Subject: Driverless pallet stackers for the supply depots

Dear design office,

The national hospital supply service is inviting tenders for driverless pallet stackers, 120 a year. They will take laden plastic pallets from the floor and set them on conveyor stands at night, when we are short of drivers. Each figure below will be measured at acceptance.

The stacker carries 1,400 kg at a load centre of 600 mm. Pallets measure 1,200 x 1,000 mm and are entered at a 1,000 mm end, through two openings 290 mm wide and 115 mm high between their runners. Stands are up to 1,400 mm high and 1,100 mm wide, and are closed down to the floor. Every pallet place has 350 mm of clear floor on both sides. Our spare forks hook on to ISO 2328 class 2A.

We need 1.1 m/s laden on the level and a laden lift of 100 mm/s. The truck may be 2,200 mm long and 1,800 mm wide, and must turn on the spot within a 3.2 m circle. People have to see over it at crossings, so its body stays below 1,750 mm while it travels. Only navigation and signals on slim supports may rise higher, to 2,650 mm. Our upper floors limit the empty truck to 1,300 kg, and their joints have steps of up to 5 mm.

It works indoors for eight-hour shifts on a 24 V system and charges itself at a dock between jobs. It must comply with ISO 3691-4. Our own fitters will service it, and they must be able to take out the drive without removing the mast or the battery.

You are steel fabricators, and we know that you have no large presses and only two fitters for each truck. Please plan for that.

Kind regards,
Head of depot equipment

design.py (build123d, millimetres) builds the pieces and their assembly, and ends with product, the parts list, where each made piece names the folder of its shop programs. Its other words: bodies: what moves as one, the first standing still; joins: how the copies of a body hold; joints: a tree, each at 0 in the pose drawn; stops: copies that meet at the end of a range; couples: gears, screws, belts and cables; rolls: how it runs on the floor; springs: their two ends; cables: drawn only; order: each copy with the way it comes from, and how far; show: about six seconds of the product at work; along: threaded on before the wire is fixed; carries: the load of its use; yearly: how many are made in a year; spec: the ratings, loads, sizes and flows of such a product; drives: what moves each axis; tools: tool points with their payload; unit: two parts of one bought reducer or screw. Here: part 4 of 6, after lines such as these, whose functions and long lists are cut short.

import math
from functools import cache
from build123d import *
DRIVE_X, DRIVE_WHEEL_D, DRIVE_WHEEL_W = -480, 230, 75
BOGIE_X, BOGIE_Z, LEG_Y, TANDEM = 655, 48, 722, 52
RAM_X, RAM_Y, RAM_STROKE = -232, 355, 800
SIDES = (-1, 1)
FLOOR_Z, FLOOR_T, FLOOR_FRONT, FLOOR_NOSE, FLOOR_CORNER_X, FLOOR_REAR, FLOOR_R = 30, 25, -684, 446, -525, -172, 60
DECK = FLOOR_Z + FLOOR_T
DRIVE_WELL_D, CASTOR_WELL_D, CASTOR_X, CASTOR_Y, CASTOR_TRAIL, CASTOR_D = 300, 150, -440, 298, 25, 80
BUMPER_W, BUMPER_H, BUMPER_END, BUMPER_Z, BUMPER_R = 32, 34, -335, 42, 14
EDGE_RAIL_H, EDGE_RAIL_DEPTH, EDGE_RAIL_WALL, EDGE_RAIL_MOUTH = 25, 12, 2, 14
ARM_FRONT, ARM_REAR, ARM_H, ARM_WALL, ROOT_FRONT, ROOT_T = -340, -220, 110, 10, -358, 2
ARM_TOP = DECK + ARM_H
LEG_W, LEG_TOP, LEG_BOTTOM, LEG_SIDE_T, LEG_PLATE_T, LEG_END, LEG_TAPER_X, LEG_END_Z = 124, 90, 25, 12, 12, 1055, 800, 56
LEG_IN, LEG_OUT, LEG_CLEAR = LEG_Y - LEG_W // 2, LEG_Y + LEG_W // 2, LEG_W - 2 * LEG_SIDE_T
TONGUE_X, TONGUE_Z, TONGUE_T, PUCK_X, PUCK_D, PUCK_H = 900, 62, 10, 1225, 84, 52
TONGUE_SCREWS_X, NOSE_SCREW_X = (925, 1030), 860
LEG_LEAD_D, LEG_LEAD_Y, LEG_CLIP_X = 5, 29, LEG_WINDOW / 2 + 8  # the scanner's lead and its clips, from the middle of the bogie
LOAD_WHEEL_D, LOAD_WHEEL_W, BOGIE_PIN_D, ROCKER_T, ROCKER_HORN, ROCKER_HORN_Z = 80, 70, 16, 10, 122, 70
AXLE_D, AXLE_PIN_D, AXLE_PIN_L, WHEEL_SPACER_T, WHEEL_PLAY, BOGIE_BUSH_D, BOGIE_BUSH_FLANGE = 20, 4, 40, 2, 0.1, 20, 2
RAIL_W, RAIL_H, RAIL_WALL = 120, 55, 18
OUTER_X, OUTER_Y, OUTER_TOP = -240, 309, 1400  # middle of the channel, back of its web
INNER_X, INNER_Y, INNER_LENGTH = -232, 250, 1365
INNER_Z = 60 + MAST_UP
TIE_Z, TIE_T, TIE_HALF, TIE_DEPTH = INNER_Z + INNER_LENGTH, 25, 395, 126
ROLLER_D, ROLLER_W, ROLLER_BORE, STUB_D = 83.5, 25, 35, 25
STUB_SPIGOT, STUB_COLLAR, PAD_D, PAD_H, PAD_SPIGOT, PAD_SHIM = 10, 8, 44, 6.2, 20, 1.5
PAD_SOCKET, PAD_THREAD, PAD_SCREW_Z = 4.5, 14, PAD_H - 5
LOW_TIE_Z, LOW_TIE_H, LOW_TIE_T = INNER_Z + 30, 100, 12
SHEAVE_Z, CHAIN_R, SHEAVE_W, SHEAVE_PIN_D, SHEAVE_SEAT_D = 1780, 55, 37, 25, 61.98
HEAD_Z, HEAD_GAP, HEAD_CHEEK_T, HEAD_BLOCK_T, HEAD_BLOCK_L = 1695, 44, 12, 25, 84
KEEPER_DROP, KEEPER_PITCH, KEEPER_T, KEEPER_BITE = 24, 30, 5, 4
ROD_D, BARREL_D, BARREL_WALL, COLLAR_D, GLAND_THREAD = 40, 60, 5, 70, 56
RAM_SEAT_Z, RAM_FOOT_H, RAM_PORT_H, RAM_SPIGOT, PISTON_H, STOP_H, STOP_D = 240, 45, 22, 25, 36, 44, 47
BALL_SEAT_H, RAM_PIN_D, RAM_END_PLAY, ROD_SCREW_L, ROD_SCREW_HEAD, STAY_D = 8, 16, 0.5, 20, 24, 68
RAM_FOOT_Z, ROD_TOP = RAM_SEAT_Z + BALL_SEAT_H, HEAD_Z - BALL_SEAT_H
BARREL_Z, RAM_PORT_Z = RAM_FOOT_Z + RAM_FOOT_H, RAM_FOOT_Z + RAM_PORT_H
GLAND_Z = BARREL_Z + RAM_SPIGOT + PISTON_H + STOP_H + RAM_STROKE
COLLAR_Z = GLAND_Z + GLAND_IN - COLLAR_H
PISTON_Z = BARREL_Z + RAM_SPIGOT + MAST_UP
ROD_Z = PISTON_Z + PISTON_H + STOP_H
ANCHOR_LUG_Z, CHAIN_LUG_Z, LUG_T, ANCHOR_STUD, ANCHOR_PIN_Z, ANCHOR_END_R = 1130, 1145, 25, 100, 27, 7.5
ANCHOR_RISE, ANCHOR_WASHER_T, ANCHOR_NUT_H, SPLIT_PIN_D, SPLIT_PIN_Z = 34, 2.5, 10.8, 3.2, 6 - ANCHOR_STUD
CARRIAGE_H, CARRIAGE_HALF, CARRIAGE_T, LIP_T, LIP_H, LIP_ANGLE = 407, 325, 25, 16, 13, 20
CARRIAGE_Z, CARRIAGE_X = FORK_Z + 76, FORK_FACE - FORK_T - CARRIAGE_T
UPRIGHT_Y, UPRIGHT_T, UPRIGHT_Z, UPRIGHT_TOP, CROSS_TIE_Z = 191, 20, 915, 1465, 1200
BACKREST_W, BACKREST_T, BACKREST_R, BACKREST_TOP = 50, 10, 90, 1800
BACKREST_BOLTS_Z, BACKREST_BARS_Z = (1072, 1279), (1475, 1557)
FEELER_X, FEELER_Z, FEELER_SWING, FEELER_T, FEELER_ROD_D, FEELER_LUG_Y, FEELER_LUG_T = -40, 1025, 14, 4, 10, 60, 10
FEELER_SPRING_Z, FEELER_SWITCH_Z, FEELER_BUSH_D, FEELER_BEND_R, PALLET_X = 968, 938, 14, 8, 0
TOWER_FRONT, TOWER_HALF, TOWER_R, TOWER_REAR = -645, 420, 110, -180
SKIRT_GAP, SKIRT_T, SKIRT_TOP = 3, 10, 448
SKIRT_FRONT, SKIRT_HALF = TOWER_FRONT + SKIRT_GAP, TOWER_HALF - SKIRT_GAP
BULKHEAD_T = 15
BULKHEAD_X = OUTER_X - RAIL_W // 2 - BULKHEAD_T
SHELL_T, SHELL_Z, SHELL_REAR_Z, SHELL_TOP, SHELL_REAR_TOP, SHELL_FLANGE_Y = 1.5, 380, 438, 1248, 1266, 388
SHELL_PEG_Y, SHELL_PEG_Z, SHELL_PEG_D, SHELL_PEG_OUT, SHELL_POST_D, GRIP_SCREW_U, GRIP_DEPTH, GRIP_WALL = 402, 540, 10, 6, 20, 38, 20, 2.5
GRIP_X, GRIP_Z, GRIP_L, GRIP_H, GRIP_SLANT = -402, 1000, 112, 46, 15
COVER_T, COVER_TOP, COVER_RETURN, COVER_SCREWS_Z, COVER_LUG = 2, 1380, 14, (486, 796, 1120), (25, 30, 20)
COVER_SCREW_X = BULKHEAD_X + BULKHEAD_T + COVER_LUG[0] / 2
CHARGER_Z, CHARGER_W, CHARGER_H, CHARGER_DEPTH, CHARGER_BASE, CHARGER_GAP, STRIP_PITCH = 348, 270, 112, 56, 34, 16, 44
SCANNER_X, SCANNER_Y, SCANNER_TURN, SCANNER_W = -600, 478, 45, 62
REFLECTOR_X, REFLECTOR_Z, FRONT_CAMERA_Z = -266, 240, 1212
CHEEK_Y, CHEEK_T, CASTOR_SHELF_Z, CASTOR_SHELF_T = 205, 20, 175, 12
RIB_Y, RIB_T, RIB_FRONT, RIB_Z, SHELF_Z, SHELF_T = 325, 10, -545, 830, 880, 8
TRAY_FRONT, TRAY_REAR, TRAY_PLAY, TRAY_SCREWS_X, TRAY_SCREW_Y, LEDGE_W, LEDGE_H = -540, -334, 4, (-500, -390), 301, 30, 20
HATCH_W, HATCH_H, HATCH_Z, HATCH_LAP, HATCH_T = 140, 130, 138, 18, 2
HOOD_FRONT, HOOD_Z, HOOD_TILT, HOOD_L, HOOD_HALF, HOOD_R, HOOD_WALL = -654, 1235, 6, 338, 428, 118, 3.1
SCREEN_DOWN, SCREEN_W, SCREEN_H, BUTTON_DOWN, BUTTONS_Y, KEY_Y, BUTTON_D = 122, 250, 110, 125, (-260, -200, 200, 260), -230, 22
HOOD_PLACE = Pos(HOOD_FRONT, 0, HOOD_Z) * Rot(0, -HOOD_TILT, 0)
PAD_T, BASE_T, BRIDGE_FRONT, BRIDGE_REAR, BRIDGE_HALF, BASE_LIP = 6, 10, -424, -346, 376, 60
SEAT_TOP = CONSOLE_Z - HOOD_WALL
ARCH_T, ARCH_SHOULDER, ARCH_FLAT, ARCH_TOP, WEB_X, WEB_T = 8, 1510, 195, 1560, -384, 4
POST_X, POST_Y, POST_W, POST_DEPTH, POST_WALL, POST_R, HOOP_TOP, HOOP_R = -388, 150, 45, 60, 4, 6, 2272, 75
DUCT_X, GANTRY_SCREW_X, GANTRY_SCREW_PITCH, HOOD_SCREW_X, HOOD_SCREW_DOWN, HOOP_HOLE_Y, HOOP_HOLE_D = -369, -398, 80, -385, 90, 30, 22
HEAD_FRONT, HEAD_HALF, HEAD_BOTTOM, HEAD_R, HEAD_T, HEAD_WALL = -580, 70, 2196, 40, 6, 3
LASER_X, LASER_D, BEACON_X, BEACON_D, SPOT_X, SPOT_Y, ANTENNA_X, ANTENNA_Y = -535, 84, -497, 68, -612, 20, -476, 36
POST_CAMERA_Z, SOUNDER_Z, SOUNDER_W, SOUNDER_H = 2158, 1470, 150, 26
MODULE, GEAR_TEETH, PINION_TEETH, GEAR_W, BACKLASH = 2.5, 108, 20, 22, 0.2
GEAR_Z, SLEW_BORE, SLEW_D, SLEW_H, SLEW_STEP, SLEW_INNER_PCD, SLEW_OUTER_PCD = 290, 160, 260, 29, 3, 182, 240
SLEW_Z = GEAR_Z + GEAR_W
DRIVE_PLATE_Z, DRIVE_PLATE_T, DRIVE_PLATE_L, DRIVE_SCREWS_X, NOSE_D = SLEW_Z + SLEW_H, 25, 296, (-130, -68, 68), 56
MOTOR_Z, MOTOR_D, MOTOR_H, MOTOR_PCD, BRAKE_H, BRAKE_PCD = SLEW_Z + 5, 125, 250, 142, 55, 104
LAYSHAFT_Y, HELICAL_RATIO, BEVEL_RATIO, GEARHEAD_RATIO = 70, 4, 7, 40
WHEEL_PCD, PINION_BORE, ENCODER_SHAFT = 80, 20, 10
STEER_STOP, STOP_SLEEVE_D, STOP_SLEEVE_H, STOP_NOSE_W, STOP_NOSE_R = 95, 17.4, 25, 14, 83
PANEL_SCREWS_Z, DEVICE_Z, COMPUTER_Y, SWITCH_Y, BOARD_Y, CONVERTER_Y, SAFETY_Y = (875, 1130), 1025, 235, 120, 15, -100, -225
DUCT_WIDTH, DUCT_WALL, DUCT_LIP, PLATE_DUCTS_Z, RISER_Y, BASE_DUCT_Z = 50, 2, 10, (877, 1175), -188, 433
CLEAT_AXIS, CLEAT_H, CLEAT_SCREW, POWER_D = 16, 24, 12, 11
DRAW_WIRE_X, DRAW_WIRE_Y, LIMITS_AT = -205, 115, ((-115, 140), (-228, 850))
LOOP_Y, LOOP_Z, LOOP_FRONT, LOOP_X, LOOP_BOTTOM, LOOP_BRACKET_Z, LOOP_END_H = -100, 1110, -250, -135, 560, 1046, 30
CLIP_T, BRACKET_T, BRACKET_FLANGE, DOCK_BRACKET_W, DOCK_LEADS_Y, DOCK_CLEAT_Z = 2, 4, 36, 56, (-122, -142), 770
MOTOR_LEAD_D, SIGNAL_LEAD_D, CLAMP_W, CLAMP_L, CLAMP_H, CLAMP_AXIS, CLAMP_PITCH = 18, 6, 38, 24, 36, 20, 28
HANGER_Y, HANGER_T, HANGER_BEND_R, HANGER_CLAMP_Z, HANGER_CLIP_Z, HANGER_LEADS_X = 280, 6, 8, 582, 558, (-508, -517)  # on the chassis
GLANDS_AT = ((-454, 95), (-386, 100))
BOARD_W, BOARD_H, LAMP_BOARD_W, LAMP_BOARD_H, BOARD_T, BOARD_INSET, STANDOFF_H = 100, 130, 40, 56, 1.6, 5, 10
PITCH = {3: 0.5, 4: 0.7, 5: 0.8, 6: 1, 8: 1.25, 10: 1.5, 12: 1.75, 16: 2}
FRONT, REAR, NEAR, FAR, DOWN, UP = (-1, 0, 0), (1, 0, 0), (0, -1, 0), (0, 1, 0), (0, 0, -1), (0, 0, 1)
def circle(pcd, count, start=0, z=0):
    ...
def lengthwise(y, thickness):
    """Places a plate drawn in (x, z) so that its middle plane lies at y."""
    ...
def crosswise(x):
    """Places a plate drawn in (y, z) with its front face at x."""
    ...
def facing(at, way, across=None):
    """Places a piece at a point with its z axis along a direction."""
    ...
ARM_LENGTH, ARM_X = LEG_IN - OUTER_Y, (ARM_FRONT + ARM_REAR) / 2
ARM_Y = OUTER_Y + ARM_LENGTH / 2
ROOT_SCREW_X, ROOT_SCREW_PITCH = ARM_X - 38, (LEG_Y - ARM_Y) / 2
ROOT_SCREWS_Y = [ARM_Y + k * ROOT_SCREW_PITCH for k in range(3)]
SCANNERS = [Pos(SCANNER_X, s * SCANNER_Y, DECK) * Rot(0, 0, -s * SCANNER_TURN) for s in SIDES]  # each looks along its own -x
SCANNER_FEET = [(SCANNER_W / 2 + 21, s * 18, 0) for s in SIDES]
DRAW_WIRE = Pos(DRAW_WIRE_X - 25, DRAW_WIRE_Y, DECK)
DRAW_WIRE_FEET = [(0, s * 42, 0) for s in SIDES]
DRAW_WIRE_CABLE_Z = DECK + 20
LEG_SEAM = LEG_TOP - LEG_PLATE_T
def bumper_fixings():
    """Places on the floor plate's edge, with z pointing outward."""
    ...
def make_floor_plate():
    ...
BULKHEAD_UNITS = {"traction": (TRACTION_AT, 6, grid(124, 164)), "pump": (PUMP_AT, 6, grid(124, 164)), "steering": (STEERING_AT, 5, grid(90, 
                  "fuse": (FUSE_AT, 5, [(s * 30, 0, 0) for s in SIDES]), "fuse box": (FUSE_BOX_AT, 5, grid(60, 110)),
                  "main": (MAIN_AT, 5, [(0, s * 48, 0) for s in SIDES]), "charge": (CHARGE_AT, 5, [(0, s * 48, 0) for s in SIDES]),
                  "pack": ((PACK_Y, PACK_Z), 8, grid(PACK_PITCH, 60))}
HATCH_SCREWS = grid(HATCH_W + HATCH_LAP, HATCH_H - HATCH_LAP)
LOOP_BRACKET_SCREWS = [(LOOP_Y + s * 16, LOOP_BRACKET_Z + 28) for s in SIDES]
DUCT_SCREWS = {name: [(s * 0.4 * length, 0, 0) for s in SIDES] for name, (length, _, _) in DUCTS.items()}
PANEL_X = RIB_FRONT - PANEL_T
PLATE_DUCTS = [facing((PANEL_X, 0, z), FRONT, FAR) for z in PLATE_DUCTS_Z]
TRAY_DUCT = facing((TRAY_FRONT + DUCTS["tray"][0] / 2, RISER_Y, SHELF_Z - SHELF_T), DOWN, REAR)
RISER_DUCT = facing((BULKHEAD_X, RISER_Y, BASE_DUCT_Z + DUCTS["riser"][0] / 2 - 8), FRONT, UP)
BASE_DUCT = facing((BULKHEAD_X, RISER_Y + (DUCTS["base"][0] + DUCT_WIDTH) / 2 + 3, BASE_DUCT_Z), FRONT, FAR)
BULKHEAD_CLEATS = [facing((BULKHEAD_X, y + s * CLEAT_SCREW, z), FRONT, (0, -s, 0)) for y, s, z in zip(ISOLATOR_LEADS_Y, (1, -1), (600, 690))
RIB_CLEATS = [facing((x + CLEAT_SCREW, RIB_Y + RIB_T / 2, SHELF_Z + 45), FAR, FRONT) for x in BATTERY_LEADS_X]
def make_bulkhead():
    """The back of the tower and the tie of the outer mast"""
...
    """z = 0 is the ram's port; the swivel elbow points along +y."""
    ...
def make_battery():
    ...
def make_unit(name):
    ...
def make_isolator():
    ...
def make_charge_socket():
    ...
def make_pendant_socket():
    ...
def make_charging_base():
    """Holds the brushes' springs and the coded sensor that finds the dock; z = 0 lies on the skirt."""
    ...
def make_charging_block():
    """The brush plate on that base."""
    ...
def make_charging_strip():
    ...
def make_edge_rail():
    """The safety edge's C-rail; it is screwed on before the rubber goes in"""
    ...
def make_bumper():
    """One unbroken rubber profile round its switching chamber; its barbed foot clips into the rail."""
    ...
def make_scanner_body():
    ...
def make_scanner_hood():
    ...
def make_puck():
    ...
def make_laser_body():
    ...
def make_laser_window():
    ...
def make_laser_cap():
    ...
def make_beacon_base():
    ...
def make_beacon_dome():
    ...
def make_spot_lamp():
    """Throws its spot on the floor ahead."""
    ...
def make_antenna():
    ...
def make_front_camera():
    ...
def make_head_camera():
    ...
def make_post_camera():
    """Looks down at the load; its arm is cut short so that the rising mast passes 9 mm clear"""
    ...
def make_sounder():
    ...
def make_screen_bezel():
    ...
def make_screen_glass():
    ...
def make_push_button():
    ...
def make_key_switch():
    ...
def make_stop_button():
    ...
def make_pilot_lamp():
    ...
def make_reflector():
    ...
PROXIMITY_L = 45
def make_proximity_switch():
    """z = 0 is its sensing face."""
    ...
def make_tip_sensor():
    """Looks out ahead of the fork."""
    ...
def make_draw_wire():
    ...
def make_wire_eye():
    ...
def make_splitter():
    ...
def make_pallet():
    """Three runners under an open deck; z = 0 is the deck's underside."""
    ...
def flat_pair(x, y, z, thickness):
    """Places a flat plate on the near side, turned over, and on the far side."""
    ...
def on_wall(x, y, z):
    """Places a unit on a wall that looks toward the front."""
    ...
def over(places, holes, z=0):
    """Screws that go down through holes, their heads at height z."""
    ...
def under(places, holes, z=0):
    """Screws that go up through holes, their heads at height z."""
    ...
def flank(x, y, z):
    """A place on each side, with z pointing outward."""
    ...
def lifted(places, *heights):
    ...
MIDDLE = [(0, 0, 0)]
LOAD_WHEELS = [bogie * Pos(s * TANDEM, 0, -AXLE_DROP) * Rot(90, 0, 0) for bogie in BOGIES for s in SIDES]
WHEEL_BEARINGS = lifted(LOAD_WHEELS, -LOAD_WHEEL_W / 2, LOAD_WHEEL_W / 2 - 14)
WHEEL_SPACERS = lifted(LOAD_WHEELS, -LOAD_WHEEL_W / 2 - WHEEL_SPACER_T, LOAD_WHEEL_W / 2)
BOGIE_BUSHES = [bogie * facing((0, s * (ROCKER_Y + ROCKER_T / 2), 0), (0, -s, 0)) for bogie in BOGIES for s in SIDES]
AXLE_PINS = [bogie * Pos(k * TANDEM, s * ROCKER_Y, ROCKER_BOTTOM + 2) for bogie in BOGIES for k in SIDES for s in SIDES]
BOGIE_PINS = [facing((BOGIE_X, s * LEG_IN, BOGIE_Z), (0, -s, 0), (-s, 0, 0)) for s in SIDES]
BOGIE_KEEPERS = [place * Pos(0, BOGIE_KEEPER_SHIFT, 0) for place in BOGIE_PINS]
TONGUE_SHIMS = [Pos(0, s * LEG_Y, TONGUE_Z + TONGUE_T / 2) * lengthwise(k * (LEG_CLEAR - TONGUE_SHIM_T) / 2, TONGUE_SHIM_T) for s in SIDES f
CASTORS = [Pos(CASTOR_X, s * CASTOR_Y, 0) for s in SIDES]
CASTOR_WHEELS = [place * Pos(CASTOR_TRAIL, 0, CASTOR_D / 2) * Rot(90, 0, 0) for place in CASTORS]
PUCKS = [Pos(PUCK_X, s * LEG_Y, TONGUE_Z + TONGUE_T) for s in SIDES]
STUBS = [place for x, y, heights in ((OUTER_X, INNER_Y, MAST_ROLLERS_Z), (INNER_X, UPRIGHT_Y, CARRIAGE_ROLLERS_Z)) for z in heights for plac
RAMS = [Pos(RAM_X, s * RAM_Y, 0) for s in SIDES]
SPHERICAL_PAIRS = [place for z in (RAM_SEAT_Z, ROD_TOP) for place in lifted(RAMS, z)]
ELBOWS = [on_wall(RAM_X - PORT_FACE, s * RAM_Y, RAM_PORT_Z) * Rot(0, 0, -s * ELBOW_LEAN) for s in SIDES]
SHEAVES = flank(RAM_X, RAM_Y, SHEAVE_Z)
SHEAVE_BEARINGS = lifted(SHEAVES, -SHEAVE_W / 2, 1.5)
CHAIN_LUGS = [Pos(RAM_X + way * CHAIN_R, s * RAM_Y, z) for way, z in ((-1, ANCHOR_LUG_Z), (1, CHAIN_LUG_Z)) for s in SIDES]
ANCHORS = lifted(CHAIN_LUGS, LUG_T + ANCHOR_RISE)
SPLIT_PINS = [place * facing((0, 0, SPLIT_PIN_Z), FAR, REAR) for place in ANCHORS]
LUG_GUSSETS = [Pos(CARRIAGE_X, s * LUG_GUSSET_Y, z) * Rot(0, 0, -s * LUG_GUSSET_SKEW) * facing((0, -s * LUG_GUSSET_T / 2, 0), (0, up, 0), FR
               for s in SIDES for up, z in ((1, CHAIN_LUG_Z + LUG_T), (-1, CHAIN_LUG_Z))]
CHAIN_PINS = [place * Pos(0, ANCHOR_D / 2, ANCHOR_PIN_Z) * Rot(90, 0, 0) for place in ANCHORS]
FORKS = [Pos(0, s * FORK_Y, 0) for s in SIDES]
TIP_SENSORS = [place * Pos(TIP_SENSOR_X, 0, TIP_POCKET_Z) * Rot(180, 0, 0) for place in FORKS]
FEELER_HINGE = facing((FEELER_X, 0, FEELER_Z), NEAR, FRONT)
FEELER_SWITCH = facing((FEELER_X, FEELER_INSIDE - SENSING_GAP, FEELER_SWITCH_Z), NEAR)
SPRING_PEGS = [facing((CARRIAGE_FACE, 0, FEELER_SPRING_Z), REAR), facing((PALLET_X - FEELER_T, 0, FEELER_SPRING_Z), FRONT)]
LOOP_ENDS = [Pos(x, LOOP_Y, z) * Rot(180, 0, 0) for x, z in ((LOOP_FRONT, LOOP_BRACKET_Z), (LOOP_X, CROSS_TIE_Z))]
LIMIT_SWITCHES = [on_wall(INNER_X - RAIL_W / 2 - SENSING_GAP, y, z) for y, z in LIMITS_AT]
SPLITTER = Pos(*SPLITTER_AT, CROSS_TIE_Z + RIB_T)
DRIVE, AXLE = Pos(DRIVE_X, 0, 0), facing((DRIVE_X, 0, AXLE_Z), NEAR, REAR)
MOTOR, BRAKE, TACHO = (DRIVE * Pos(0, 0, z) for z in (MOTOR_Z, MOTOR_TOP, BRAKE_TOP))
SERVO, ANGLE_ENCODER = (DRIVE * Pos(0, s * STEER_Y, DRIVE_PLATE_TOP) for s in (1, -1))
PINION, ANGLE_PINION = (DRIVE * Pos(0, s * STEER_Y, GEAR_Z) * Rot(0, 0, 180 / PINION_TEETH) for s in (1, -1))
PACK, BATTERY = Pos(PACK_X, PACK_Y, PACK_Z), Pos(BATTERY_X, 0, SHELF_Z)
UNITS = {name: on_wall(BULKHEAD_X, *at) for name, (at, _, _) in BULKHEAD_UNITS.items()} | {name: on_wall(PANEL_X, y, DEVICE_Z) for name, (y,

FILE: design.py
BOARD = on_wall(PANEL_X, BOARD_Y, DEVICE_Z)
PILLARS = over(BOARD, BOARD_SCREWS) + over(EARS, LAMP_BOARD_SCREWS)
CHARGER, FRONT_CAMERA, SOUNDER = on_wall(SKIRT_FRONT, 0, CHARGER_Z), on_wall(TOWER_FRONT, 0, FRONT_CAMERA_Z), on_wall(WEB_X, 0, SOUNDER_Z)
LASER, BEACON = Pos(LASER_X, 0, HOOP_TOP + HEAD_T), Pos(BEACON_X, 0, HEAD_BOTTOM) * Rot(180, 0, 0)
HEAD_CAMERA, SPOT = Pos(*HEAD_CAMERA_AT, HEAD_BOTTOM) * Rot(180, 0, 0), Pos(SPOT_X, SPOT_Y, HEAD_BOTTOM + HEAD_FLOOR + 2)
ANTENNA, POST_CAMERA = Pos(ANTENNA_X, ANTENNA_Y, HOOP_TOP + HEAD_T), facing((POST_X + POST_DEPTH / 2, -POST_Y, POST_CAMERA_Z - 10), REAR, FAR)
GRIPS = [facing((GRIP_X, s * (TOWER_HALF - SHELL_T), GRIP_Z), (0, s, 0), (1, 0, math.tan(math.radians(GRIP_SLANT)))) for s in SIDES]
GRIP_FLOORS = [place * Pos(GRIP_SCREW_U, 0, -GRIP_DEPTH) for place in GRIPS]
CLEATS, LEAD_CLAMPS, LEAD_CLIPS = BULKHEAD_CLEATS + RIB_CLEATS + DOCK_CLEATS, [MOTOR_CLAMP, HANGER_CLAMP], MOTOR_CLIPS + HANGER_CLIPS
HATCH = Pos(0, 0, HATCH_Z) * crosswise(BULKHEAD_X + BULKHEAD_T)
DUCT_FIXINGS = [at for name, places in (("riser", RISER_DUCT), ("base", BASE_DUCT), ("tray", TRAY_DUCT), ("plate", PLATE_DUCTS)) for at in over(places, DUCT_SCREWS[name], DUCT_WALL)]
CONDUITS = [facing((BOGIE_X - CONDUIT_L / 2, s * (LEG_Y - CONDUIT_Y), CONDUIT_Z), REAR) for s in SIDES]
# Under the leg's top and nose, a clip holds the scanner's lead beside each horn of the inner rocker and clear of the wheels
LEG_CLIPS = [facing((BOGIE_X + k * LEG_CLIP_X, s * (LEG_Y - LEG_LEAD_Y + clip_offset(LEG_LEAD_D)), LEG_SEAM), DOWN, (0, -s, 0)) for s in SIDES for k in SIDES]
CABLE_GLANDS = [*[place for x, z in GLANDS_AT for place in flank(x, SKIRT_HALF, z)], on_wall(BULKHEAD_X, DRAW_WIRE_Y, DRAW_WIRE_CABLE_Z),
                facing((BULKHEAD_X + BULKHEAD_T, LOOP_Y, LOOP_Z), REAR), Pos(LOOP_X, LOOP_Y, CROSS_TIE_Z + RIB_T)]
COVER_FIXINGS = [place for z in COVER_SCREWS_Z for place in flank(COVER_SCREW_X, TOWER_HALF, z)]
BACKREST_FIXINGS = [place for z in BACKREST_BOLTS_Z for place in flank(BACKREST_X, CARRIAGE_HALF + BACKREST_T, z)]

if __name__ == "__main__":
    assembly = Compound(children=[
        # Chassis
        Pos(0, 0, FLOOR_Z) * make_floor_plate(),  # Floor plate-1
        crosswise(BULKHEAD_X) * make_bulkhead(),  # Bulkhead-1
        *[place * make_outer_rail() for place in [Pos(OUTER_X, -OUTER_Y, DECK), Pos(OUTER_X, OUTER_Y, DECK) * Rot(0, 0, 180)]],  # Outer rail
        *[Pos(ARM_X, s * ARM_Y, DECK + ARM_H / 2) * make_arm() for s in SIDES],  # Arm
        *[lengthwise(s * CHEEK_Y, CHEEK_T) * make_cheek() for s in SIDES],  # Cheek
        *[place * make_castor_shelf() for place in flat_pair(0, 0, CASTOR_SHELF_Z, CASTOR_SHELF_T)],  # Castor shelf
        lengthwise(SKIRT_HALF - SKIRT_T / 2, SKIRT_T) * make_skirt_side(),  # Skirt side-1
        lengthwise(SKIRT_T / 2 - SKIRT_HALF, SKIRT_T) * make_near_skirt_side(),  # Near skirt side-1
        *[lengthwise(s * (LEG_OUT - LEG_SIDE_T / 2), LEG_SIDE_T) * make_outer_leg_side() for s in SIDES],  # Outer leg side
        *[lengthwise(s * (LEG_IN + LEG_SIDE_T / 2), LEG_SIDE_T) * make_inner_leg_side() for s in SIDES],  # Inner leg side
        *[Pos(0, s * LEG_Y, LEG_BOTTOM) * make_leg_sole() for s in SIDES],  # Leg sole
        *[Pos(0, s * LEG_Y, LEG_SEAM) * make_leg_top() for s in SIDES],  # Leg top
        *[Pos(0, s * LEG_Y, LEG_SEAM) * make_leg_nose() for s in SIDES],  # Leg nose
        *[Pos(ARM_X, s * LEG_Y, 0) * make_root_cap() for s in SIDES],  # Root cap
        *[place * make_conduit() for place in CONDUITS],  # Conduit
        *[place * make_ram_seat() for place in flat_pair(RAM_X, RAM_Y, RAM_SEAT_Z - LUG_T, LUG_T)],  # Ram seat
        *[place * make_anchor_lug() for place in flat_pair(RAM_X - CHAIN_R, RAM_Y, ANCHOR_LUG_Z, LUG_T)],  # Anchor lug
        *[place * make_cover_lug() for place in lifted(COVER_FIXINGS, -COVER_T - COVER_LUG[2] / 2)],  # Cover lug
        *[lengthwise(s * RIB_Y, RIB_T) * make_tower_rib() for s in SIDES],  # Tower rib
        *[place * make_tray_ledge() for place in flat_pair(0, 0, TRAY_Z - LEDGE_H, LEDGE_H)],  # Tray ledge
        *[place * make_shell_post() for place in lifted(GRIP_FLOORS, -SHELL_POST_L)],  # Shell post
        Pos(0, 0, SEAT_TOP - RIB_T) * make_gantry_seat(),  # Gantry seat-1
        # Legs and passive wheels
        *[bogie * lengthwise(s * ROCKER_Y, ROCKER_T) * make_rocker() for bogie in BOGIES for s in SIDES],  # Rocker
        *[place * make_wheel_axle() for place in LOAD_WHEELS],  # Wheel axle
        *[place * make_spring_pin() for place in AXLE_PINS],  # Axle pin
        *[place * make_ring(AXLE_D + 0.1, 28, WHEEL_SPACER_T) for place in WHEEL_SPACERS],  # Wheel spacer
        *[place * make_bush(BOGIE_PIN_D, BOGIE_BUSH_D, 26, BOGIE_BUSH_FLANGE, ROCKER_T) for place in BOGIE_BUSHES],  # Bogie bush
        *[place * make_inner_ring(20, 47, 14) for place in WHEEL_BEARINGS],  # Wheel inner ring
        *[place * make_outer_ring(20, 47, 14) for place in WHEEL_BEARINGS],  # Wheel outer ring
        *[place * make_load_wheel_hub() for place in LOAD_WHEELS],  # Load wheel hub
        *[place * make_tyre(60, LOAD_WHEEL_D, LOAD_WHEEL_W) for place in LOAD_WHEELS],  # Load wheel tyre
        *[place * make_bogie_pin() for place in BOGIE_PINS],  # Bogie pin
        *[place * make_button_screw(6, 16) for place in over(BOGIE_KEEPERS, KEEPER_SCREWS, KEEPER_T)],  # Bogie keeper screw
        *[place * make_castor_head() for place in CASTORS],  # Castor head
        *[place * make_castor_fork() for place in CASTORS],  # Castor fork
        *[place * make_tyre(12, CASTOR_D, 35) for place in CASTOR_WHEELS],  # Castor wheel
        *[place * make_cap_screw(10, 16) for place in under(CASTORS, CASTOR_SCREWS, CASTOR_SHELF_Z - CASTOR_PLATE_T)],  # Castor screw
        *[Pos(0, s * LEG_Y, TONGUE_Z) * make_leg_tongue() for s in SIDES],  # Leg tongue
        *[place * make_tongue_shim() for place in TONGUE_SHIMS],  # Tongue shim
        *[Pos(0, s * LEG_Y, 0) * place * make_button_screw(5, 25) for s in SIDES for x in TONGUE_SCREWS_X for place in flank(x, LEG_W / 2, TONGUE_Z + TONGUE_T / 2)],  # Tongue screw
        *[Pos(NOSE_SCREW_X, s * LEG_Y, LEG_TOP) * make_button_screw(8, 10) for s in SIDES],  # Nose screw
        *[place * make_puck() for place in PUCKS],  # Leg scanner
        *[place * make_button_screw(5, 16) for place in under(PUCKS, PUCK_SCREWS, -TONGUE_T)],  # Leg scanner screw
        Pos() * make_root_cover(),  # Root cover-1
        Pos() * make_near_root_cover(),  # Near root cover-1
        *[Pos(ROOT_SCREW_X, s * y, ARM_TOP + ROOT_T) * make_button_screw(6, 10) for s in SIDES for y in ROOT_SCREWS_Y],  # Root cover screw
        HATCH * make_hatch_cover(),  # Hatch cover-1
        *[place * make_button_screw(5, 10) for place in over(HATCH, HATCH_SCREWS, HATCH_T)],  # Hatch screw
        # Drive unit
        DRIVE * Pos(0, 0, DRIVE_PLATE_Z) * make_drive_plate(),  # Drive plate-1
        *[place * make_cap_screw(12, 45) for place in over(DRIVE, DRIVE_SCREWS, DRIVE_PLATE_TOP)],  # Drive plate screw
        DRIVE * Pos(0, 0, SLEW_Z) * make_slewing_outer(),  # Slewing outer ring-1
        DRIVE * Pos(0, 0, SLEW_Z) * make_slewing_inner(),  # Slewing inner ring-1
        *[place * make_cap_screw(10, 40) for place in over(DRIVE, SLEW_OUTER_SCREWS, DRIVE_PLATE_TOP)],  # Outer ring screw
        *[place * make_cap_screw(10, 55) for place in over(DRIVE, RING_SCREWS, RING_SEAT_Z)],  # Inner ring screw
        *[place * make_stop_sleeve() for place in over(DRIVE, STOP_SCREW, RING_SEAT_Z)],  # Stop sleeve
        *[place * make_cap_screw(10, 80) for place in over(DRIVE, STOP_SCREW, RING_SEAT_Z + STOP_SLEEVE_H)],  # Stop screw
        DRIVE * Pos(0, 0, GEAR_Z) * make_steering_gear(),  # Steering gear-1
        DRIVE * make_gearbox_case(),  # Gearbox case-1
        DRIVE * make_gearbox_input(),  # Gearbox input-1
        DRIVE * Pos(0, LAYSHAFT_Y, 0) * make_gearbox_layshaft(),  # Gearbox layshaft-1
        AXLE * make_gearbox_output(),  # Gearbox output-1
        AXLE * make_drive_wheel_hub(),  # Drive wheel hub-1
        AXLE * make_tyre(180, DRIVE_WHEEL_D, DRIVE_WHEEL_W),  # Drive tyre-1
        *[place * make_cap_screw(12, 30) for place in over(AXLE, WHEEL_SCREWS, 5)],  # Wheel screw
        MOTOR * make_motor_housing(),  # Motor housing-1
        MOTOR * make_motor_stator(),  # Motor stator-1
        MOTOR * make_motor_rotor(),  # Motor rotor-1
        *[place * make_cap_screw(6, 25) for place in over(MOTOR, MOTOR_SCREWS, 12)],  # Motor screw
        BRAKE * make_brake(),  # Brake magnet-1
        BRAKE * Pos(0, 0, 0.2) * make_brake_disc(),  # Brake disc-1
        *[place * make_cap_screw(6, 65) for place in over(BRAKE, BRAKE_SCREWS, BRAKE_H)],  # Brake screw
        TACHO * make_motor_encoder(),  # Motor encoder-1
        *[place * make_cap_screw(4, 10) for place in over(TACHO, TACHO_SCREWS, 2)],  # Motor encoder screw
        DRIVE * crosswise(MOTOR_BRACKET_X) * make_motor_bracket(),  # Motor bracket-1
        *[on_wall(DRIVE_X + MOTOR_BRACKET_X, y, z) * make_button_screw(5, 12) for y, z in MOTOR_BRACKET_SCREWS],  # Motor bracket screw
        SERVO * make_steering_gearmotor(),  # Steering gearmotor-1
        PINION * make_keyed_shaft(PINION_BORE, 6, 6),  # Steering shaft-1
        *[place * make_cap_screw(6, 20) for place in over(SERVO, GEARHEAD_SCREWS, 10)],  # Gearmotor screw
        PINION * make_steering_pinion(),  # Steering pinion-1
        PINION * Pos(key_middle(PINION_BORE, 6), 0, 3) * make_key(6, GEAR_W - 4),  # Steering key-1
        PINION * Pos(0, 0, -3) * make_ring(6.6, 30, 3),  # Pinion washer-1
        *[place * make_cap_screw(6, 16) for place in under(PINION, MIDDLE, -3)],  # Pinion screw
        ANGLE_ENCODER * make_steering_encoder(),  # Steering encoder-1
        ANGLE_PINION * make_keyed_shaft(ENCODER_SHAFT, 3, 4),  # Encoder shaft-1
        *[place * make_cap_screw(6, 16) for place in over(ANGLE_ENCODER, ENCODER_SCREWS, 6)],  # Steering encoder screw
        ANGLE_PINION * make_encoder_pinion(),  # Encoder pinion-1
        ANGLE_PINION * Pos(key_middle(ENCODER_SHAFT, 3), 0, 3) * make_key(3, GEAR_W - 4),  # Encoder key-1
        ANGLE_PINION * Pos(0, 0, -2) * make_ring(4.5, 20, 2),  # Encoder washer-1
        *[place * make_cap_screw(4, 10) for place in under(ANGLE_PINION, MIDDLE, -2)],  # Encoder pinion screw
        # Hydraulics
        PACK * make_pack_block(),  # Pack block-1
        PACK * make_pack_motor(),  # Pack motor-1
        PACK * make_pack_tank(),  # Pack tank-1
        *[place * make_cap_screw(8, 20) for place in over(UNITS["pack"], BULKHEAD_UNITS["pack"][2], 6)],  # Pack screw
        *[place * make_ram_foot() for place in lifted(RAMS, RAM_FOOT_Z)],  # Ram foot
        *[place * make_ram_barrel() for place in lifted(RAMS, BARREL_Z)],  # Ram barrel
        *[place * make_ram_collar() for place in lifted(RAMS, COLLAR_Z)],  # Ram collar
        *[place * make_ram_gland() for place in lifted(RAMS, GLAND_Z)],  # Ram gland
        *[place * make_guide_band(ROD_D + 0.06) for place in lifted(RAMS, GLAND_Z + BAND_Z + 0.1)],  # Rod band
        *[place * make_ring(ROD_D - 0.3, WIPER_D, 3.8) for place in lifted(RAMS, GLAND_Z + WIPER_Z + 0.1)],  # Wiper
        *[place * make_piston_rod() for place in lifted(RAMS, ROD_Z)],  # Piston rod
        *[place * make_piston() for place in lifted(RAMS, PISTON_Z)],  # Piston
        *[place * make_u_cup() for place in lifted(RAMS, PISTON_Z + CUP_Z)],  # Piston seal
        *[place * make_guide_band(BARREL_BORE - 2 * BAND_T - 0.06) for place in lifted(RAMS, PISTON_Z + PISTON_BAND_Z + 0.1)],  # Piston band
        *[place * make_spherical_seat() for place in SPHERICAL_PAIRS],  # Spherical seat
        *[place * make_spherical_washer() for place in SPHERICAL_PAIRS],  # Spherical washer
        *[place * Rot(0, 0, 180) * make_e_clip(12, 23, 1.3, 10.4) for place in lifted(RAMS, RAM_FOOT_Z + RAM_CLIP_Z - 1.4)],  # Ram foot clip
        *[place * make_shoulder_screw() for place in lifted(RAMS, ROD_TOP + ROD_SCREW_L)],  # Rod screw
        *[place * make_burst_valve() for place in ELBOWS],  # Burst valve
        # Inner mast
        Pos(INNER_X, -INNER_Y, INNER_Z) * make_inner_rail(),  # Inner rail-1
        Pos(INNER_X, INNER_Y, INNER_Z) * Rot(0, 0, 180) * make_far_inner_rail(),  # Far inner rail-1
        Pos(RAM_X, 0, TIE_Z) * make_top_tie(),  # Top tie-1
        Pos(0, 0, LOW_TIE_Z) * crosswise(INNER_X - RAIL_W / 2) * make_low_tie(),  # Low tie-1
        *[place * make_head_cheek() for place in lifted(SHEAVES, -HEAD_GAP / 2 - HEAD_CHEEK_T, HEAD_GAP / 2)],  # Head cheek
        *[place * make_head_block() for place in lifted(RAMS, HEAD_Z)],  # Head block
        *[place * make_sheave() for place in SHEAVES],  # Sheave
        *[place * make_inner_ring(25, 62, 17) for place in SHEAVE_BEARINGS],  # Sheave inner ring
        *[place * make_outer_ring(25, 62, 17) for place in SHEAVE_BEARINGS],  # Sheave outer ring
        *[place * make_ring(25.1, 35, 3) for place in lifted(SHEAVES, -SHEAVE_W / 2 - 3, -1.5, SHEAVE_W / 2)],  # Sheave washer
        *[place * make_sheave_pin() for place in lifted(SHEAVES, SHEAVE_PIN_GRIP / 2)],  # Sheave pin
        *[place * make_keeper() for place in lifted(SHEAVES, SHEAVE_PIN_GRIP / 2) + BOGIE_KEEPERS],  # Keeper
        *[place * make_cap_screw(6, 16) for place in over(SHEAVES, KEEPER_SCREWS, SHEAVE_PIN_GRIP / 2 + KEEPER_T)],  # Keeper screw
        *[place * make_roller_stub() for place in STUBS],  # Roller stub

        *[place * make_inner_ring(ROLLER_BORE, ROLLER_D, ROLLER_W) for place in lifted(STUBS, STUB_COLLAR)],  # Roller inner ring
        *[place * make_outer_ring(ROLLER_BORE, ROLLER_D, ROLLER_W) for place in lifted(STUBS, STUB_COLLAR)],  # Roller
        *[place * make_ring(PAD_SPIGOT + 0.2, PAD_D, PAD_SHIM) for place in lifted(STUBS, STUB_COLLAR + ROLLER_W)],  # Pad shim
        *[place * make_side_pad() for place in lifted(STUBS, STUB_COLLAR + ROLLER_W + PAD_SHIM)],  # Side pad
        *[place * make_button_screw(8, 16) for place in lifted(STUBS, STUB_COLLAR + ROLLER_W + PAD_SHIM + PAD_SCREW_Z)],  # Pad screw
        *[place * make_chain_anchor() for place in ANCHORS],  # Chain anchor
        *[place * make_clevis_pin() for place in CHAIN_PINS],  # Chain pin
        *[place * make_e_clip(5, 11, 0.7, 4.1) for place in lifted(CHAIN_PINS, ANCHOR_D + 0.35)],  # Chain clip
        *[place * make_ring(13, 24, ANCHOR_WASHER_T) for place in lifted(CHAIN_LUGS, -ANCHOR_WASHER_T)],  # Anchor washer
        *[place * make_nut(12, 18, ANCHOR_NUT_H) for place in lifted(CHAIN_LUGS, -ANCHOR_WASHER_T - ANCHOR_NUT_H)],  # Anchor nut
        *[place * make_nut(12, 18, ANCHOR_NUT_H) for place in lifted(CHAIN_LUGS, -ANCHOR_WASHER_T - 2 * ANCHOR_NUT_H)],  # Anchor jam nut
        *[place * make_split_pin() for place in SPLIT_PINS],  # Split pin
        *[place * make_nut(12, 18, 6) for place in lifted(CHAIN_LUGS, LUG_T)],  # Anchor locknut
        # Carriage
        crosswise(CARRIAGE_X) * make_carriage_plate(),  # Carriage plate-1
        *[lengthwise(s * (UPRIGHT_Y - UPRIGHT_T / 2), UPRIGHT_T) * make_upright() for s in SIDES],  # Upright
        Pos(0, 0, CROSS_TIE_Z) * make_cross_tie(),  # Cross tie-1
        *[place * make_chain_lug() for place in flat_pair(0, 0, CHAIN_LUG_Z, LUG_T)],  # Chain lug
        *[place * make_lug_gusset() for place in LUG_GUSSETS],  # Lug gusset
        *[place * make_fork() for place in FORKS],  # Fork
        *[place * Pos(LIP_X, 0, CARRIAGE_TOP + HOOK_H) * make_fork_latch() for place in FORKS],  # Fork latch
        *[place * make_tip_sensor() for place in TIP_SENSORS],  # Tip sensor
        *[place * make_button_screw(4, 16) for place in over(TIP_SENSORS, TIP_SENSOR_SCREWS, TIP_SENSOR_H)],  # Tip sensor screw
        Pos(BACKREST_X, 0, 0) * make_backrest_hoop(),  # Backrest hoop-1
        *[Pos(BACKREST_X, 0, z) * make_backrest_bar() for z in BACKREST_BARS_Z],  # Backrest bar
        *[place * make_ring(13, 24, 2.5) for place in BACKREST_FIXINGS],  # Backrest washer
        *[place * make_cap_screw(12, 35) for place in lifted(BACKREST_FIXINGS, 2.5)],  # Backrest screw
        *[lengthwise(s * FEELER_LUG_Y, FEELER_LUG_T) * make_feeler_lug() for s in SIDES],  # Feeler lug
        Pos() * make_feeler_plate(),  # Feeler plate-1
        FEELER_HINGE * make_feeler_rod(),  # Feeler rod-1
        *[place * make_e_clip(8, 16, 1, 6.5) for place in lifted([FEELER_HINGE], FEELER_GROOVE + 0.05, -FEELER_GROOVE - 1.05)],  # Feeler clip
        *[place * Rot(180, 0, 0) * make_bush(FEELER_ROD_D, FEELER_BUSH_D, 20, BUSH_FLANGE, FEELER_LUG_T) for place in flank(FEELER_X, FEELER_LUG_Y + FEELER_LUG_T / 2, FEELER_Z)],  # Feeler bush
        *[place * make_spring_peg() for place in SPRING_PEGS],  # Spring peg
        SPRING_PEGS[0] * make_feeler_spring(),  # Feeler spring-1
        FEELER_SWITCH * make_proximity_switch(),  # Pallet switch-1
        SPLITTER * make_splitter(),  # Splitter-1
        *[place * make_cap_screw(4, 12) for place in over(SPLITTER, SPLITTER_SCREWS, 4)],  # Splitter screw
        Pos(DRAW_WIRE_X, DRAW_WIRE_Y, CROSS_TIE_Z) * Rot(180, 0, 0) * make_wire_eye(),  # Wire eye-1
        Pos() * make_loop_bracket(),  # Loop bracket-1
        *[facing((BULKHEAD_X + BULKHEAD_T + BRACKET_T, y, z), REAR) * make_cap_screw(5, 12) for y, z in LOOP_BRACKET_SCREWS],  # Loop bracket screw
        *[place * make_loop_end() for place in LOOP_ENDS],  # Loop end
        *[place * make_cap_screw(4, 8) for place in over(LOOP_ENDS, LOOP_END_SCREWS, 4)],  # Loop end screw
        # Supply and controls
        DRAW_WIRE * make_draw_wire(),  # Height encoder-1
        *[place * make_cap_screw(6, 12) for place in over(DRAW_WIRE, DRAW_WIRE_FEET, 4)],  # Height encoder screw
        *[place * make_proximity_switch() for place in LIMIT_SWITCHES],  # Limit switch
        *[place * make_nut(12, 18, 6) for place in [*[on_wall(BULKHEAD_X, y, z) for y, z in LIMITS_AT], facing((FEELER_X, FEELER_LUG_Y - FEELER_LUG_T / 2, FEELER_SWITCH_Z), NEAR)]],  # Switch nut
        UNITS["traction"] * make_unit("traction"),  # Traction controller-1
        UNITS["steering"] * make_unit("steering"),  # Steering controller-1
        UNITS["pump"] * make_unit("pump"),  # Pump controller-1
        UNITS["fuse"] * make_unit("fuse"),  # Main fuse-1
        UNITS["fuse box"] * make_unit("fuse box"),  # Fuse box-1
        UNITS["main"] * make_unit("main"),  # Main contactor-1
        UNITS["charge"] * make_unit("charge"),  # Charge contactor-1
        UNITS["computer"] * make_unit("computer"),  # Computer-1
        UNITS["switch"] * make_unit("switch"),  # Network switch-1
        UNITS["converter"] * make_unit("converter"),  # Converter-1
        UNITS["safety"] * make_unit("safety"),  # Safety controller-1
        *[place * make_cap_screw(6, 16) for place in over(UNITS["traction"], BULKHEAD_UNITS["traction"][2], 4)],  # Traction controller screw
        *[place * make_cap_screw(6, 16) for place in over(UNITS["pump"], BULKHEAD_UNITS["pump"][2], 4)],  # Pump controller screw
        *[place * make_cap_screw(5, 12) for name in ("steering", "fuse", "fuse box", "main", "charge") for place in over(UNITS[name], BULKHEAD_UNITS[name][2], 4)],  # Bulkhead screw
        ISOLATOR * make_isolator(),  # Battery isolator-1
        CHARGE_SOCKET * make_charge_socket(),  # Charging socket-1
        *[place * make_button_screw(5, 20) for place in under([ISOLATOR, CHARGE_SOCKET], SKIRT_UNIT_SCREWS, -SKIRT_T)],  # Skirt screw
        PENDANT * make_pendant_socket(),  # Pendant socket-1
        *[place * make_cleat() for place in CLEATS],  # Cleat
        *[place * make_cap_screw(4, 30) for place in lifted(CLEATS, CLEAT_H)],  # Cleat screw
        RISER_DUCT * make_duct("riser"),  # Riser duct-1
        BASE_DUCT * make_duct("base"),  # Base duct-1
        TRAY_DUCT * make_duct("tray"),  # Tray duct-1
        *[place * make_duct("plate") for place in PLATE_DUCTS],  # Plate duct
        *[place * make_button_screw(4, 6) for place in DUCT_FIXINGS],  # Duct screw
        Pos() * make_battery_tray(),  # Battery tray-1
        *[place * make_battery_guide() for place in flat_pair(0, 0, SHELF_Z, RIB_T)],  # Battery guide
        *[place * make_ring(8.4, 16, 1.6) for place in over(Pos(), TRAY_SCREWS, SHELF_Z)],  # Tray washer
        *[place * make_cap_screw(8, 25) for place in over(Pos(), TRAY_SCREWS, SHELF_Z + 1.6)],  # Tray screw
        Pos() * make_cable_bracket(),  # Cable bracket-1
        *[place * make_cap_screw(6, 10) for place in under(Pos(), DOCK_BRACKET_SCREWS, TRAY_Z - BRACKET_T)],  # Cable bracket screw
        Pos() * make_lead_hanger(),  # Lead hanger-1
        *[place * make_cap_screw(6, 12) for place in under(Pos(), HANGER_SCREWS, TRAY_Z - HANGER_T)],  # Hanger screw
        *[place * make_lead_clamp() for place in LEAD_CLAMPS],  # Lead clamp
        *[place * make_cap_screw(4, 40) for place in over(LEAD_CLAMPS, CLAMP_SCREWS, CLAMP_H)],  # Clamp screw
        *[place * make_p_clip(SIGNAL_LEAD_D) for place in LEAD_CLIPS],  # Small clip
        *[place * make_p_clip(LEG_LEAD_D) for place in LEG_CLIPS],  # Leg clip
        *[place * make_button_screw(4, 6) for place in lifted(LEAD_CLIPS + LEG_CLIPS, CLIP_T)],  # Clip screw
        BATTERY * make_battery(),  # Battery-1
        *[place * make_cap_screw(8, 20) for place in under(BATTERY, BATTERY_FEET, -SHELF_T)],  # Battery screw
        Pos() * make_electrical_plate(),  # Electrical plate-1
        *[on_wall(PANEL_X, s * RIB_Y, z) * make_cap_screw(5, 12) for s in SIDES for z in PANEL_SCREWS_Z],  # Plate screw
        *[place * make_cap_screw(4, 8) for name in PANEL_UNITS for place in over(UNITS[name], PANEL_UNITS[name][1], 4)],  # Unit screw
        *[place * make_pillar() for place in PILLARS],  # Pillar
        BOARD * Pos(0, 0, STANDOFF_H) * make_interface_board(),  # Interface board-1
        *[place * make_lamp_board() for place in lifted(EARS, STANDOFF_H)],  # Lamp board
        *[place * make_cap_screw(3, 6) for place in lifted(PILLARS, STANDOFF_H + BOARD_T)],  # Board screw
        # Base fittings
        Pos() * make_skirt(),  # Skirt-1
        *[on_wall(*at) * make_button_screw(8, 20) for at in SKIRT_SCREWS],  # Skirt front screw
        Pos(0, 0, BUMPER_Z) * make_edge_rail(),  # Edge rail-1
        Pos(0, 0, BUMPER_Z) * make_bumper(),  # Safety edge-1
        *[plane.offset(EDGE_RAIL_WALL).location * make_button_screw(6, 12) for plane in bumper_fixings()],  # Edge screw
        *[place * make_scanner_bracket() for place in SCANNERS],  # Scanner bracket
        *[place * make_cap_screw(6, 12) for place in over(SCANNERS, SCANNER_FEET, 3)],  # Bracket screw
        *[place * make_scanner_body() for place in SCANNERS],  # Scanner body
        *[place * make_scanner_hood() for place in lifted(SCANNERS, SCANNER_Z + 48)],  # Scanner hood
        *[place * facing((SCANNER_W / 2 + 3, y, z), REAR) * make_cap_screw(4, 10) for place in SCANNERS for y, z in SCANNER_SCREWS],  # Scanner screw
        *[place * make_cable_gland() for place in CABLE_GLANDS],  # Cable gland
        CHARGER * make_charging_base(),  # Charging base-1
        CHARGER * make_charging_block(),  # Charging block-1
        CHARGER * Pos(0, STRIP_PITCH / 2, CHARGER_DEPTH - 5) * make_charging_strip(),  # Plus strip-1
        CHARGER * Pos(0, -STRIP_PITCH / 2, CHARGER_DEPTH - 5) * make_charging_strip(),  # Minus strip-1
        *[place * make_cap_screw(8, 30) for place in over(CHARGER, CHARGER_SCREWS, 20)],  # Charging block screw
        *[place * make_reflector() for place in flank(REFLECTOR_X, SKIRT_HALF, REFLECTOR_Z)],  # Reflector
        # Covers and console
        Pos() * make_front_shell(),  # Front shell-1
        *[facing((BULKHEAD_X - SHELL_PEG_OUT, s * SHELL_PEG_Y, SHELL_PEG_Z), REAR) * make_dowel(SHELL_PEG_D, 20) for s in SIDES],  # Shell peg
        *[place * make_ring(6.4, 17, 3) for place in lifted(GRIP_FLOORS, GRIP_WALL)],  # Shell washer
        *[place * make_button_screw(6, 16) for place in lifted(GRIP_FLOORS, GRIP_WALL + 3)],  # Shell screw
        *[place * make_lens() for place in flat_pair(0, 0, LENS_MID, 0)],  # Lens
        *[place * make_grip() for place in GRIPS],  # Grip
        FRONT_CAMERA * make_front_camera(),  # Front camera-1
        *[place * make_button_screw(4, 8) for place in under(FRONT_CAMERA, FRONT_CAMERA_SCREWS, -SHELL_T)],  # Front camera screw
        Pos() * make_side_cover(),  # Side cover-1
        Pos() * make_near_side_cover(),  # Near side cover-1
        *[place * make_button_screw(6, 12) for place in COVER_FIXINGS],  # Side cover screw
        HOOD_PLACE * make_hood(),  # Hood-1
        *[place * make_button_screw(5, 12) for place in HOOD_SCREWS],  # Hood screw
        SCREEN * make_screen_bezel(),  # Screen bezel-1
        SCREEN * make_screen_glass(),  # Screen glass-1
        *[place * make_button_screw(4, 10) for place in under(SCREEN, SCREEN_SCREWS, -HOOD_WALL)],  # Screen screw
        *[place * make_push_button() for place in BUTTONS],  # Push button
        KEY_SWITCH * make_key_switch(),  # Key switch-1
        *[place * make_stop_button() for place in stop_button_places()],  # Stop button
        *[place * make_ring(BUTTON_D, 29, 6) for place in lifted([*BUTTONS, KEY_SWITCH, *stop_button_places()], -HOOD_WALL - 6)],  # Button nut
        # Gantry
        *[Pos(0, s * POST_Y, SEAT_TOP) * make_gantry_pad() for s in SIDES],  # Gantry pad
        Pos() * make_bridge_base(),  # Bridge base-1
        Pos() * make_arch(),  # Arch-1
        *[crosswise(x) * make_bridge_web() for x in (WEB_X, BRIDGE_REAR - WEB_T - 4)],  # Bridge web
        *[lengthwise(s * (POST_Y + 5), RIB_T) * make_bridge_rib() for s in SIDES],  # Bridge rib
        Pos(POST_X, 0, 0) * make_hoop(),  # Hoop-1
        Pos(0, 0, HOOP_TOP) * make_head_plate(),  # Head plate-1
        *[on_wall(POST_FRONT, s * HOOP_HOLE_Y, HOOP_MID) * make_snap_bush() for s in SIDES],  # Hoop bush
        *[place * make_cap_screw(8, 25) for place in under(Pos(), GANTRY_SCREWS, SEAT_TOP - RIB_T)],  # Gantry screw
        SOUNDER * make_sounder(),  # Sounder-1
        *[place * make_button_screw(4, 8) for place in over(SOUNDER, SOUNDER_SCREWS, 3)],  # Sounder screw
        LASER * make_laser_body(),  # Laser base-1
        LASER * make_laser_window(),  # Laser window-1
        LASER * make_laser_cap(),  # Laser cap-1
        *[place * make_cap_screw(5, 12) for place in under(LASER, LASER_SCREWS, -HEAD_T)],  # Laser screw
        ANTENNA * make_antenna(),  # Antenna-1
        ANTENNA * Pos(0, 0, -HEAD_T - 5) * make_nut(10, 16, 5),  # Antenna nut-1
        Pos(0, 0, HEAD_BOTTOM) * make_head_cover(),  # Head cover-1
        *[place * make_insert() for place in over(Pos(), HEAD_SCREWS, HOOP_TOP)],  # Head insert
        *[place * make_button_screw(4, 12) for place in over(Pos(), HEAD_SCREWS, HOOP_TOP + HEAD_T)],  # Head screw
        BEACON * make_beacon_base(),  # Beacon base-1
        BEACON * make_beacon_dome(),  # Beacon dome-1
        HEAD_CAMERA * make_head_camera(),  # Head camera-1
        *[place * make_button_screw(4, 12) for place in under(BEACON, BEACON_SCREWS, -HEAD_FLOOR) + under(HEAD_CAMERA, HEAD_CAMERA_SCREWS, -HEAD_FLOOR)],  # Head floor screw
        SPOT * make_spot_lamp(),  # Spot lamp-1
        *[place * make_button_screw(6, 16) for place in under(SPOT, MIDDLE, -HEAD_FLOOR - 2)],  # Spot lamp screw
        PILOT * make_pilot_lamp(),  # Pilot lamp-1
        POST_CAMERA * make_post_camera(),  # Post camera-1
        *[place * make_cap_screw(4, 8) for place in over(POST_CAMERA, POST_CAMERA_SCREWS, 4)],  # Post camera screw
        # Load
        Pos(PALLET_X, 0, FORK_TOP) * make_pallet(),  # Pallet-1
    ])

S355, S235, DC01, C45, ALLOY, BRONZE = "structural steel S355", "mild steel S235", "steel DC01", "steel C45", "alloy steel 42CrMo4", "phosphor bronze"
BLACK, SILVER, DARK, GREY, ZINC, BRIGHT, ALUMINIUM, TREAD = "#25282a paint", "#b4b6b8 paint", "#1c1d20 plastic", "#8a8f94 plastic", "zinc steel", "steel", "aluminium", "#c9b98a plastic"
LOAD_WHEEL, DRIVE_WHEEL = "polyurethane load wheel 80 x 70", "polyurethane drive wheel 230 x 75"
CASTOR, SLEWING = "sprung balance castor 80 x 35 with top plate", "four-point slewing bearing 160 x 260, sealed"
GEARBOX, TRACTION_MOTOR = "helical and bevel wheel gearbox 28:1", "brushless traction motor 24 V 1.5 kW 3000 rpm"
MOTOR_BRAKE, STEERING_SERVO = "spring-applied brake 24 V 12 N m with hand release", "servo motor 24 V 400 W with planetary gearbox 40:1"
ANGLE_SENSOR, SPHERICAL_PAIR = "two-channel multiturn safety encoder 24 V, CANopen", "spherical washer and seat DIN 6319, 17 x 30 x 8, hardened"
POWER_PACK = "hydraulic power unit: pump with motor 24 V 3 kW, 11.5 MPa relief, proportional lowering valve, pressure sensor and 6 l tank"
SHEAVE_BEARING, MAST_ROLLER = "ball bearing 6305-2RS", "crowned mast roller bearing 35 x 83.5 x 25"
SCANNER, NAVIGATION_LASER = "270 degree obstacle laser scanner 24 V 4 W", "360 degree navigation laser scanner 24 V 10 W"
BRUSH_BLOCK, TOUCH_SCREEN, SIGNAL_BEACON = "charging connector unit with two brush strips and dock sensor, 32 V 100 A", "touch screen 8 inch, 24 V 8 W", "green LED beacon 24 V 3 W"


def made(folder, material, finish, **more):
    return {"folder": folder, "material": material, "finish": finish, **more}


def bought(name, finish=None, grams=None, **more):
    return {"bought": name, **({"finish": finish, "grams": grams} if finish else {}), **more}


def male(d, start, end, pitch=None):
    return {"male": True, "d": d, "pitch": pitch or PITCH[d], "from": list(start), "to": list(end)}


def female(d, start, end, pitch=None):
    return {**male(d, start, end, pitch), "male": False}


def holes(d, depth, places, way, z=0):
    return [female(d, Vector(at) + (0, 0, z), Vector(at) + (0, 0, z) + Vector(way) * depth) for at in places]


BUTTON_THREAD, PLATED = [male(BUTTON_D, (0, 0, -16), (0, 0, 0), 1)], {"finish": ZINC}
PROXIMITY = bought("inductive proximity switch M12 x 45, 4 mm range, 24 V", "nickel", 30, threads=[male(12, (0, 0, 0), (0, 0, PROXIMITY_L), 1)])
PIECES = {
    # Chassis
    "Floor plate": made("floor_plate", S355, BLACK),
    "Bulkhead": made("bulkhead", S355, BLACK),
    "Outer rail": made("outer_rail", S355, BLACK),
    "Arm": made("arm", S355, BLACK),
    "Cheek": made("cheek", S355, BLACK),
    "Castor shelf": made("castor_shelf", S355, BLACK),
    "Skirt side": made("skirt_side", S235, BLACK),
    "Near skirt side": made("near_skirt_side", S235, BLACK),
    "Outer leg side": made("outer_leg_side", S355, BLACK),
    "Inner leg side": made("inner_leg_side", S355, BLACK),
    "Leg sole": made("leg_sole", S355, BLACK),
    "Leg top": made("leg_top", S355, BLACK),
    "Leg nose": made("leg_nose", S355, BLACK),
    "Root cap": made("root_cap", S235, BLACK),
    "Conduit": made("conduit", S235, BLACK),
    "Ram seat": made("ram_seat", S355, BLACK),
    "Anchor lug": made("anchor_lug", S355, BLACK),
    "Cover lug": made("cover_lug", S235, BLACK),
    "Tower rib": made("tower_rib", S355, BLACK),
    "Tray ledge": made("tray_ledge", S235, BLACK),
    "Shell post": made("shell_post", S235, BLACK),
    "Gantry seat": made("gantry_seat", S355, BLACK),
    # Legs and passive wheels
    "Rocker": made("rocker", S355, ZINC),
    "Wheel axle": made("wheel_axle", C45, BRIGHT),
    "Axle pin": bought("slotted spring pin ISO 8752 4 x 40", "blackened steel", 3, material="spring steel"),
    "Wheel spacer": bought("support washer DIN 988 20 x 28 x 2", BRIGHT, 5, material="steel"),
    "Bogie bush": bought("self-lubricating flanged bronze bush with graphite plugs, 16 x 20 x 12", "bronze", 14, material=BRONZE),
    "Wheel inner ring": bought("BEARING 6204"),
    "Wheel outer ring": bought("BEARING 6204"),
    "Load wheel hub": bought(LOAD_WHEEL, BRIGHT, 780, material="steel"),
    "Load wheel tyre": bought(LOAD_WHEEL, TREAD, 190, material="polyurethane"),
    "Bogie pin": made("bogie_pin", ALLOY, "chrome"),
    "Bogie keeper screw": bought("ISO7380 M6x16"),
    "Castor head": bought(CASTOR, ZINC, 1300),
    "Castor fork": bought(CASTOR, ZINC, 550),
    "Castor wheel": bought(CASTOR, TREAD, 420),
    "Castor screw": bought("ISO4762 M10x16"),
    "Leg tongue": made("leg_tongue", S355, BLACK),
    "Tongue shim": made("tongue_shim", DC01, ZINC),
    "Tongue screw": bought("ISO7380 M5x25"),
    "Nose screw": bought("ISO7380 M8x10"),
    "Leg scanner": bought("2D laser scanner 24 V 3 W, puck housing", "#3a3d42 plastic", 300, threads=holes(5, 10, PUCK_SCREWS, UP)),
    "Leg scanner screw": bought("ISO7380 M5x16"),
    "Root cover": made("root_cover", DC01, BLACK),

    "Near root cover": made("near_root_cover", DC01, BLACK),
    "Root cover screw": bought("ISO7380 M6x10"),
    "Hatch cover": made("hatch_cover", DC01, BLACK),
    "Hatch screw": bought("ISO7380 M5x10"),
    # Drive unit
    "Drive plate": made("drive_plate", S355, ZINC),
    "Drive plate screw": bought("ISO4762 M12x45"),
    "Slewing outer ring": bought(SLEWING, BRIGHT, 4100, material="steel", threads=holes(10, SLEW_H, circle(SLEW_OUTER_PCD, 6, z=SLEW_H + SLEW_STEP), DOWN)),
    "Slewing inner ring": bought(SLEWING, BRIGHT, 3100, material="steel"),
    "Outer ring screw": bought("ISO4762 M10x40"),
    "Inner ring screw": bought("ISO4762 M10x55"),
    "Stop sleeve": made("stop_sleeve", C45, ZINC),
    "Stop screw": bought("ISO4762 M10x80"),
    "Steering gear": made("steering_gear", C45, BRIGHT),
    "Gearbox case": bought(GEARBOX, "#50565c paint", 16500, material="cast iron", threads=holes(10, GEAR_Z - FLANGE_Z, SLEW_INNER_SCREWS, DOWN, GEAR_Z) + holes(6, 14, MOTOR_SCREWS, DOWN, MOTOR_Z)),
    "Gearbox input": bought(GEARBOX, BRIGHT, 450, material="steel"),
    "Gearbox layshaft": bought(GEARBOX, BRIGHT, 1800, material="steel"),
    "Gearbox output": bought(GEARBOX, BRIGHT, 4000, material="steel", threads=holes(12, 20, WHEEL_SCREWS, DOWN, -10)),
    "Drive wheel hub": bought(DRIVE_WHEEL, "#50565c paint", 5000, material="cast iron"),
    "Drive tyre": bought(DRIVE_WHEEL, TREAD, 1450, material="polyurethane"),
    "Wheel screw": bought("ISO4762 M12x30"),
    "Motor housing": bought(TRACTION_MOTOR, ALUMINIUM, 3300, threads=holes(6, 12, BRAKE_SCREWS, DOWN, MOTOR_H) + holes(5, 10, TERMINAL_BOX_HOLES, REAR)),
    "Motor stator": bought(TRACTION_MOTOR, "copper", 7500),
    "Motor rotor": bought(TRACTION_MOTOR, BRIGHT, 4800, material="steel"),
    "Motor screw": bought("ISO4762 M6x25"),
    "Brake magnet": bought(MOTOR_BRAKE, "blackened steel", 3200, material="steel", threads=holes(4, 10, TACHO_SCREWS, DOWN, BRAKE_H)),
    "Brake disc": bought(MOTOR_BRAKE, BRIGHT, 300, material="steel"),
    "Brake screw": bought("ISO4762 M6x65"),
    "Motor encoder": bought("hollow-shaft incremental encoder 24 V, two channels, 1024 lines", DARK, 280),
    "Motor encoder screw": bought("ISO4762 M4x10"),
    "Motor bracket": made("motor_bracket", S235, ZINC),
    "Motor bracket screw": bought("ISO7380 M5x12"),
    "Steering gearmotor": bought(STEERING_SERVO, DARK, 4550),
    "Steering shaft": bought(STEERING_SERVO, BRIGHT, 380, material="steel", threads=holes(6, 15, MIDDLE, UP, 0.5)),
    "Gearmotor screw": bought("ISO4762 M6x20"),
    "Steering pinion": made("steering_pinion", "case-hardening steel 16MnCr5", BRIGHT),
    "Steering key": bought("parallel key DIN 6885 6 x 6 x 18", BRIGHT, 5, material="steel"),
    "Pinion washer": bought("shaft end washer 6.6 x 30 x 3", ZINC, 16, material="steel"),
    "Pinion screw": bought("ISO4762 M6x16"),
    "Steering encoder": bought(ANGLE_SENSOR, ALUMINIUM, 820),
    "Encoder shaft": bought(ANGLE_SENSOR, BRIGHT, 120, material="steel", threads=holes(4, 10, MIDDLE, UP, 0.5)),
    "Steering encoder screw": bought("ISO4762 M6x16"),
    "Encoder pinion": made("encoder_pinion", "acetal (POM)", "white plastic"),
    "Encoder key": bought("parallel key DIN 6885 3 x 3 x 18", BRIGHT, 1, material="steel"),
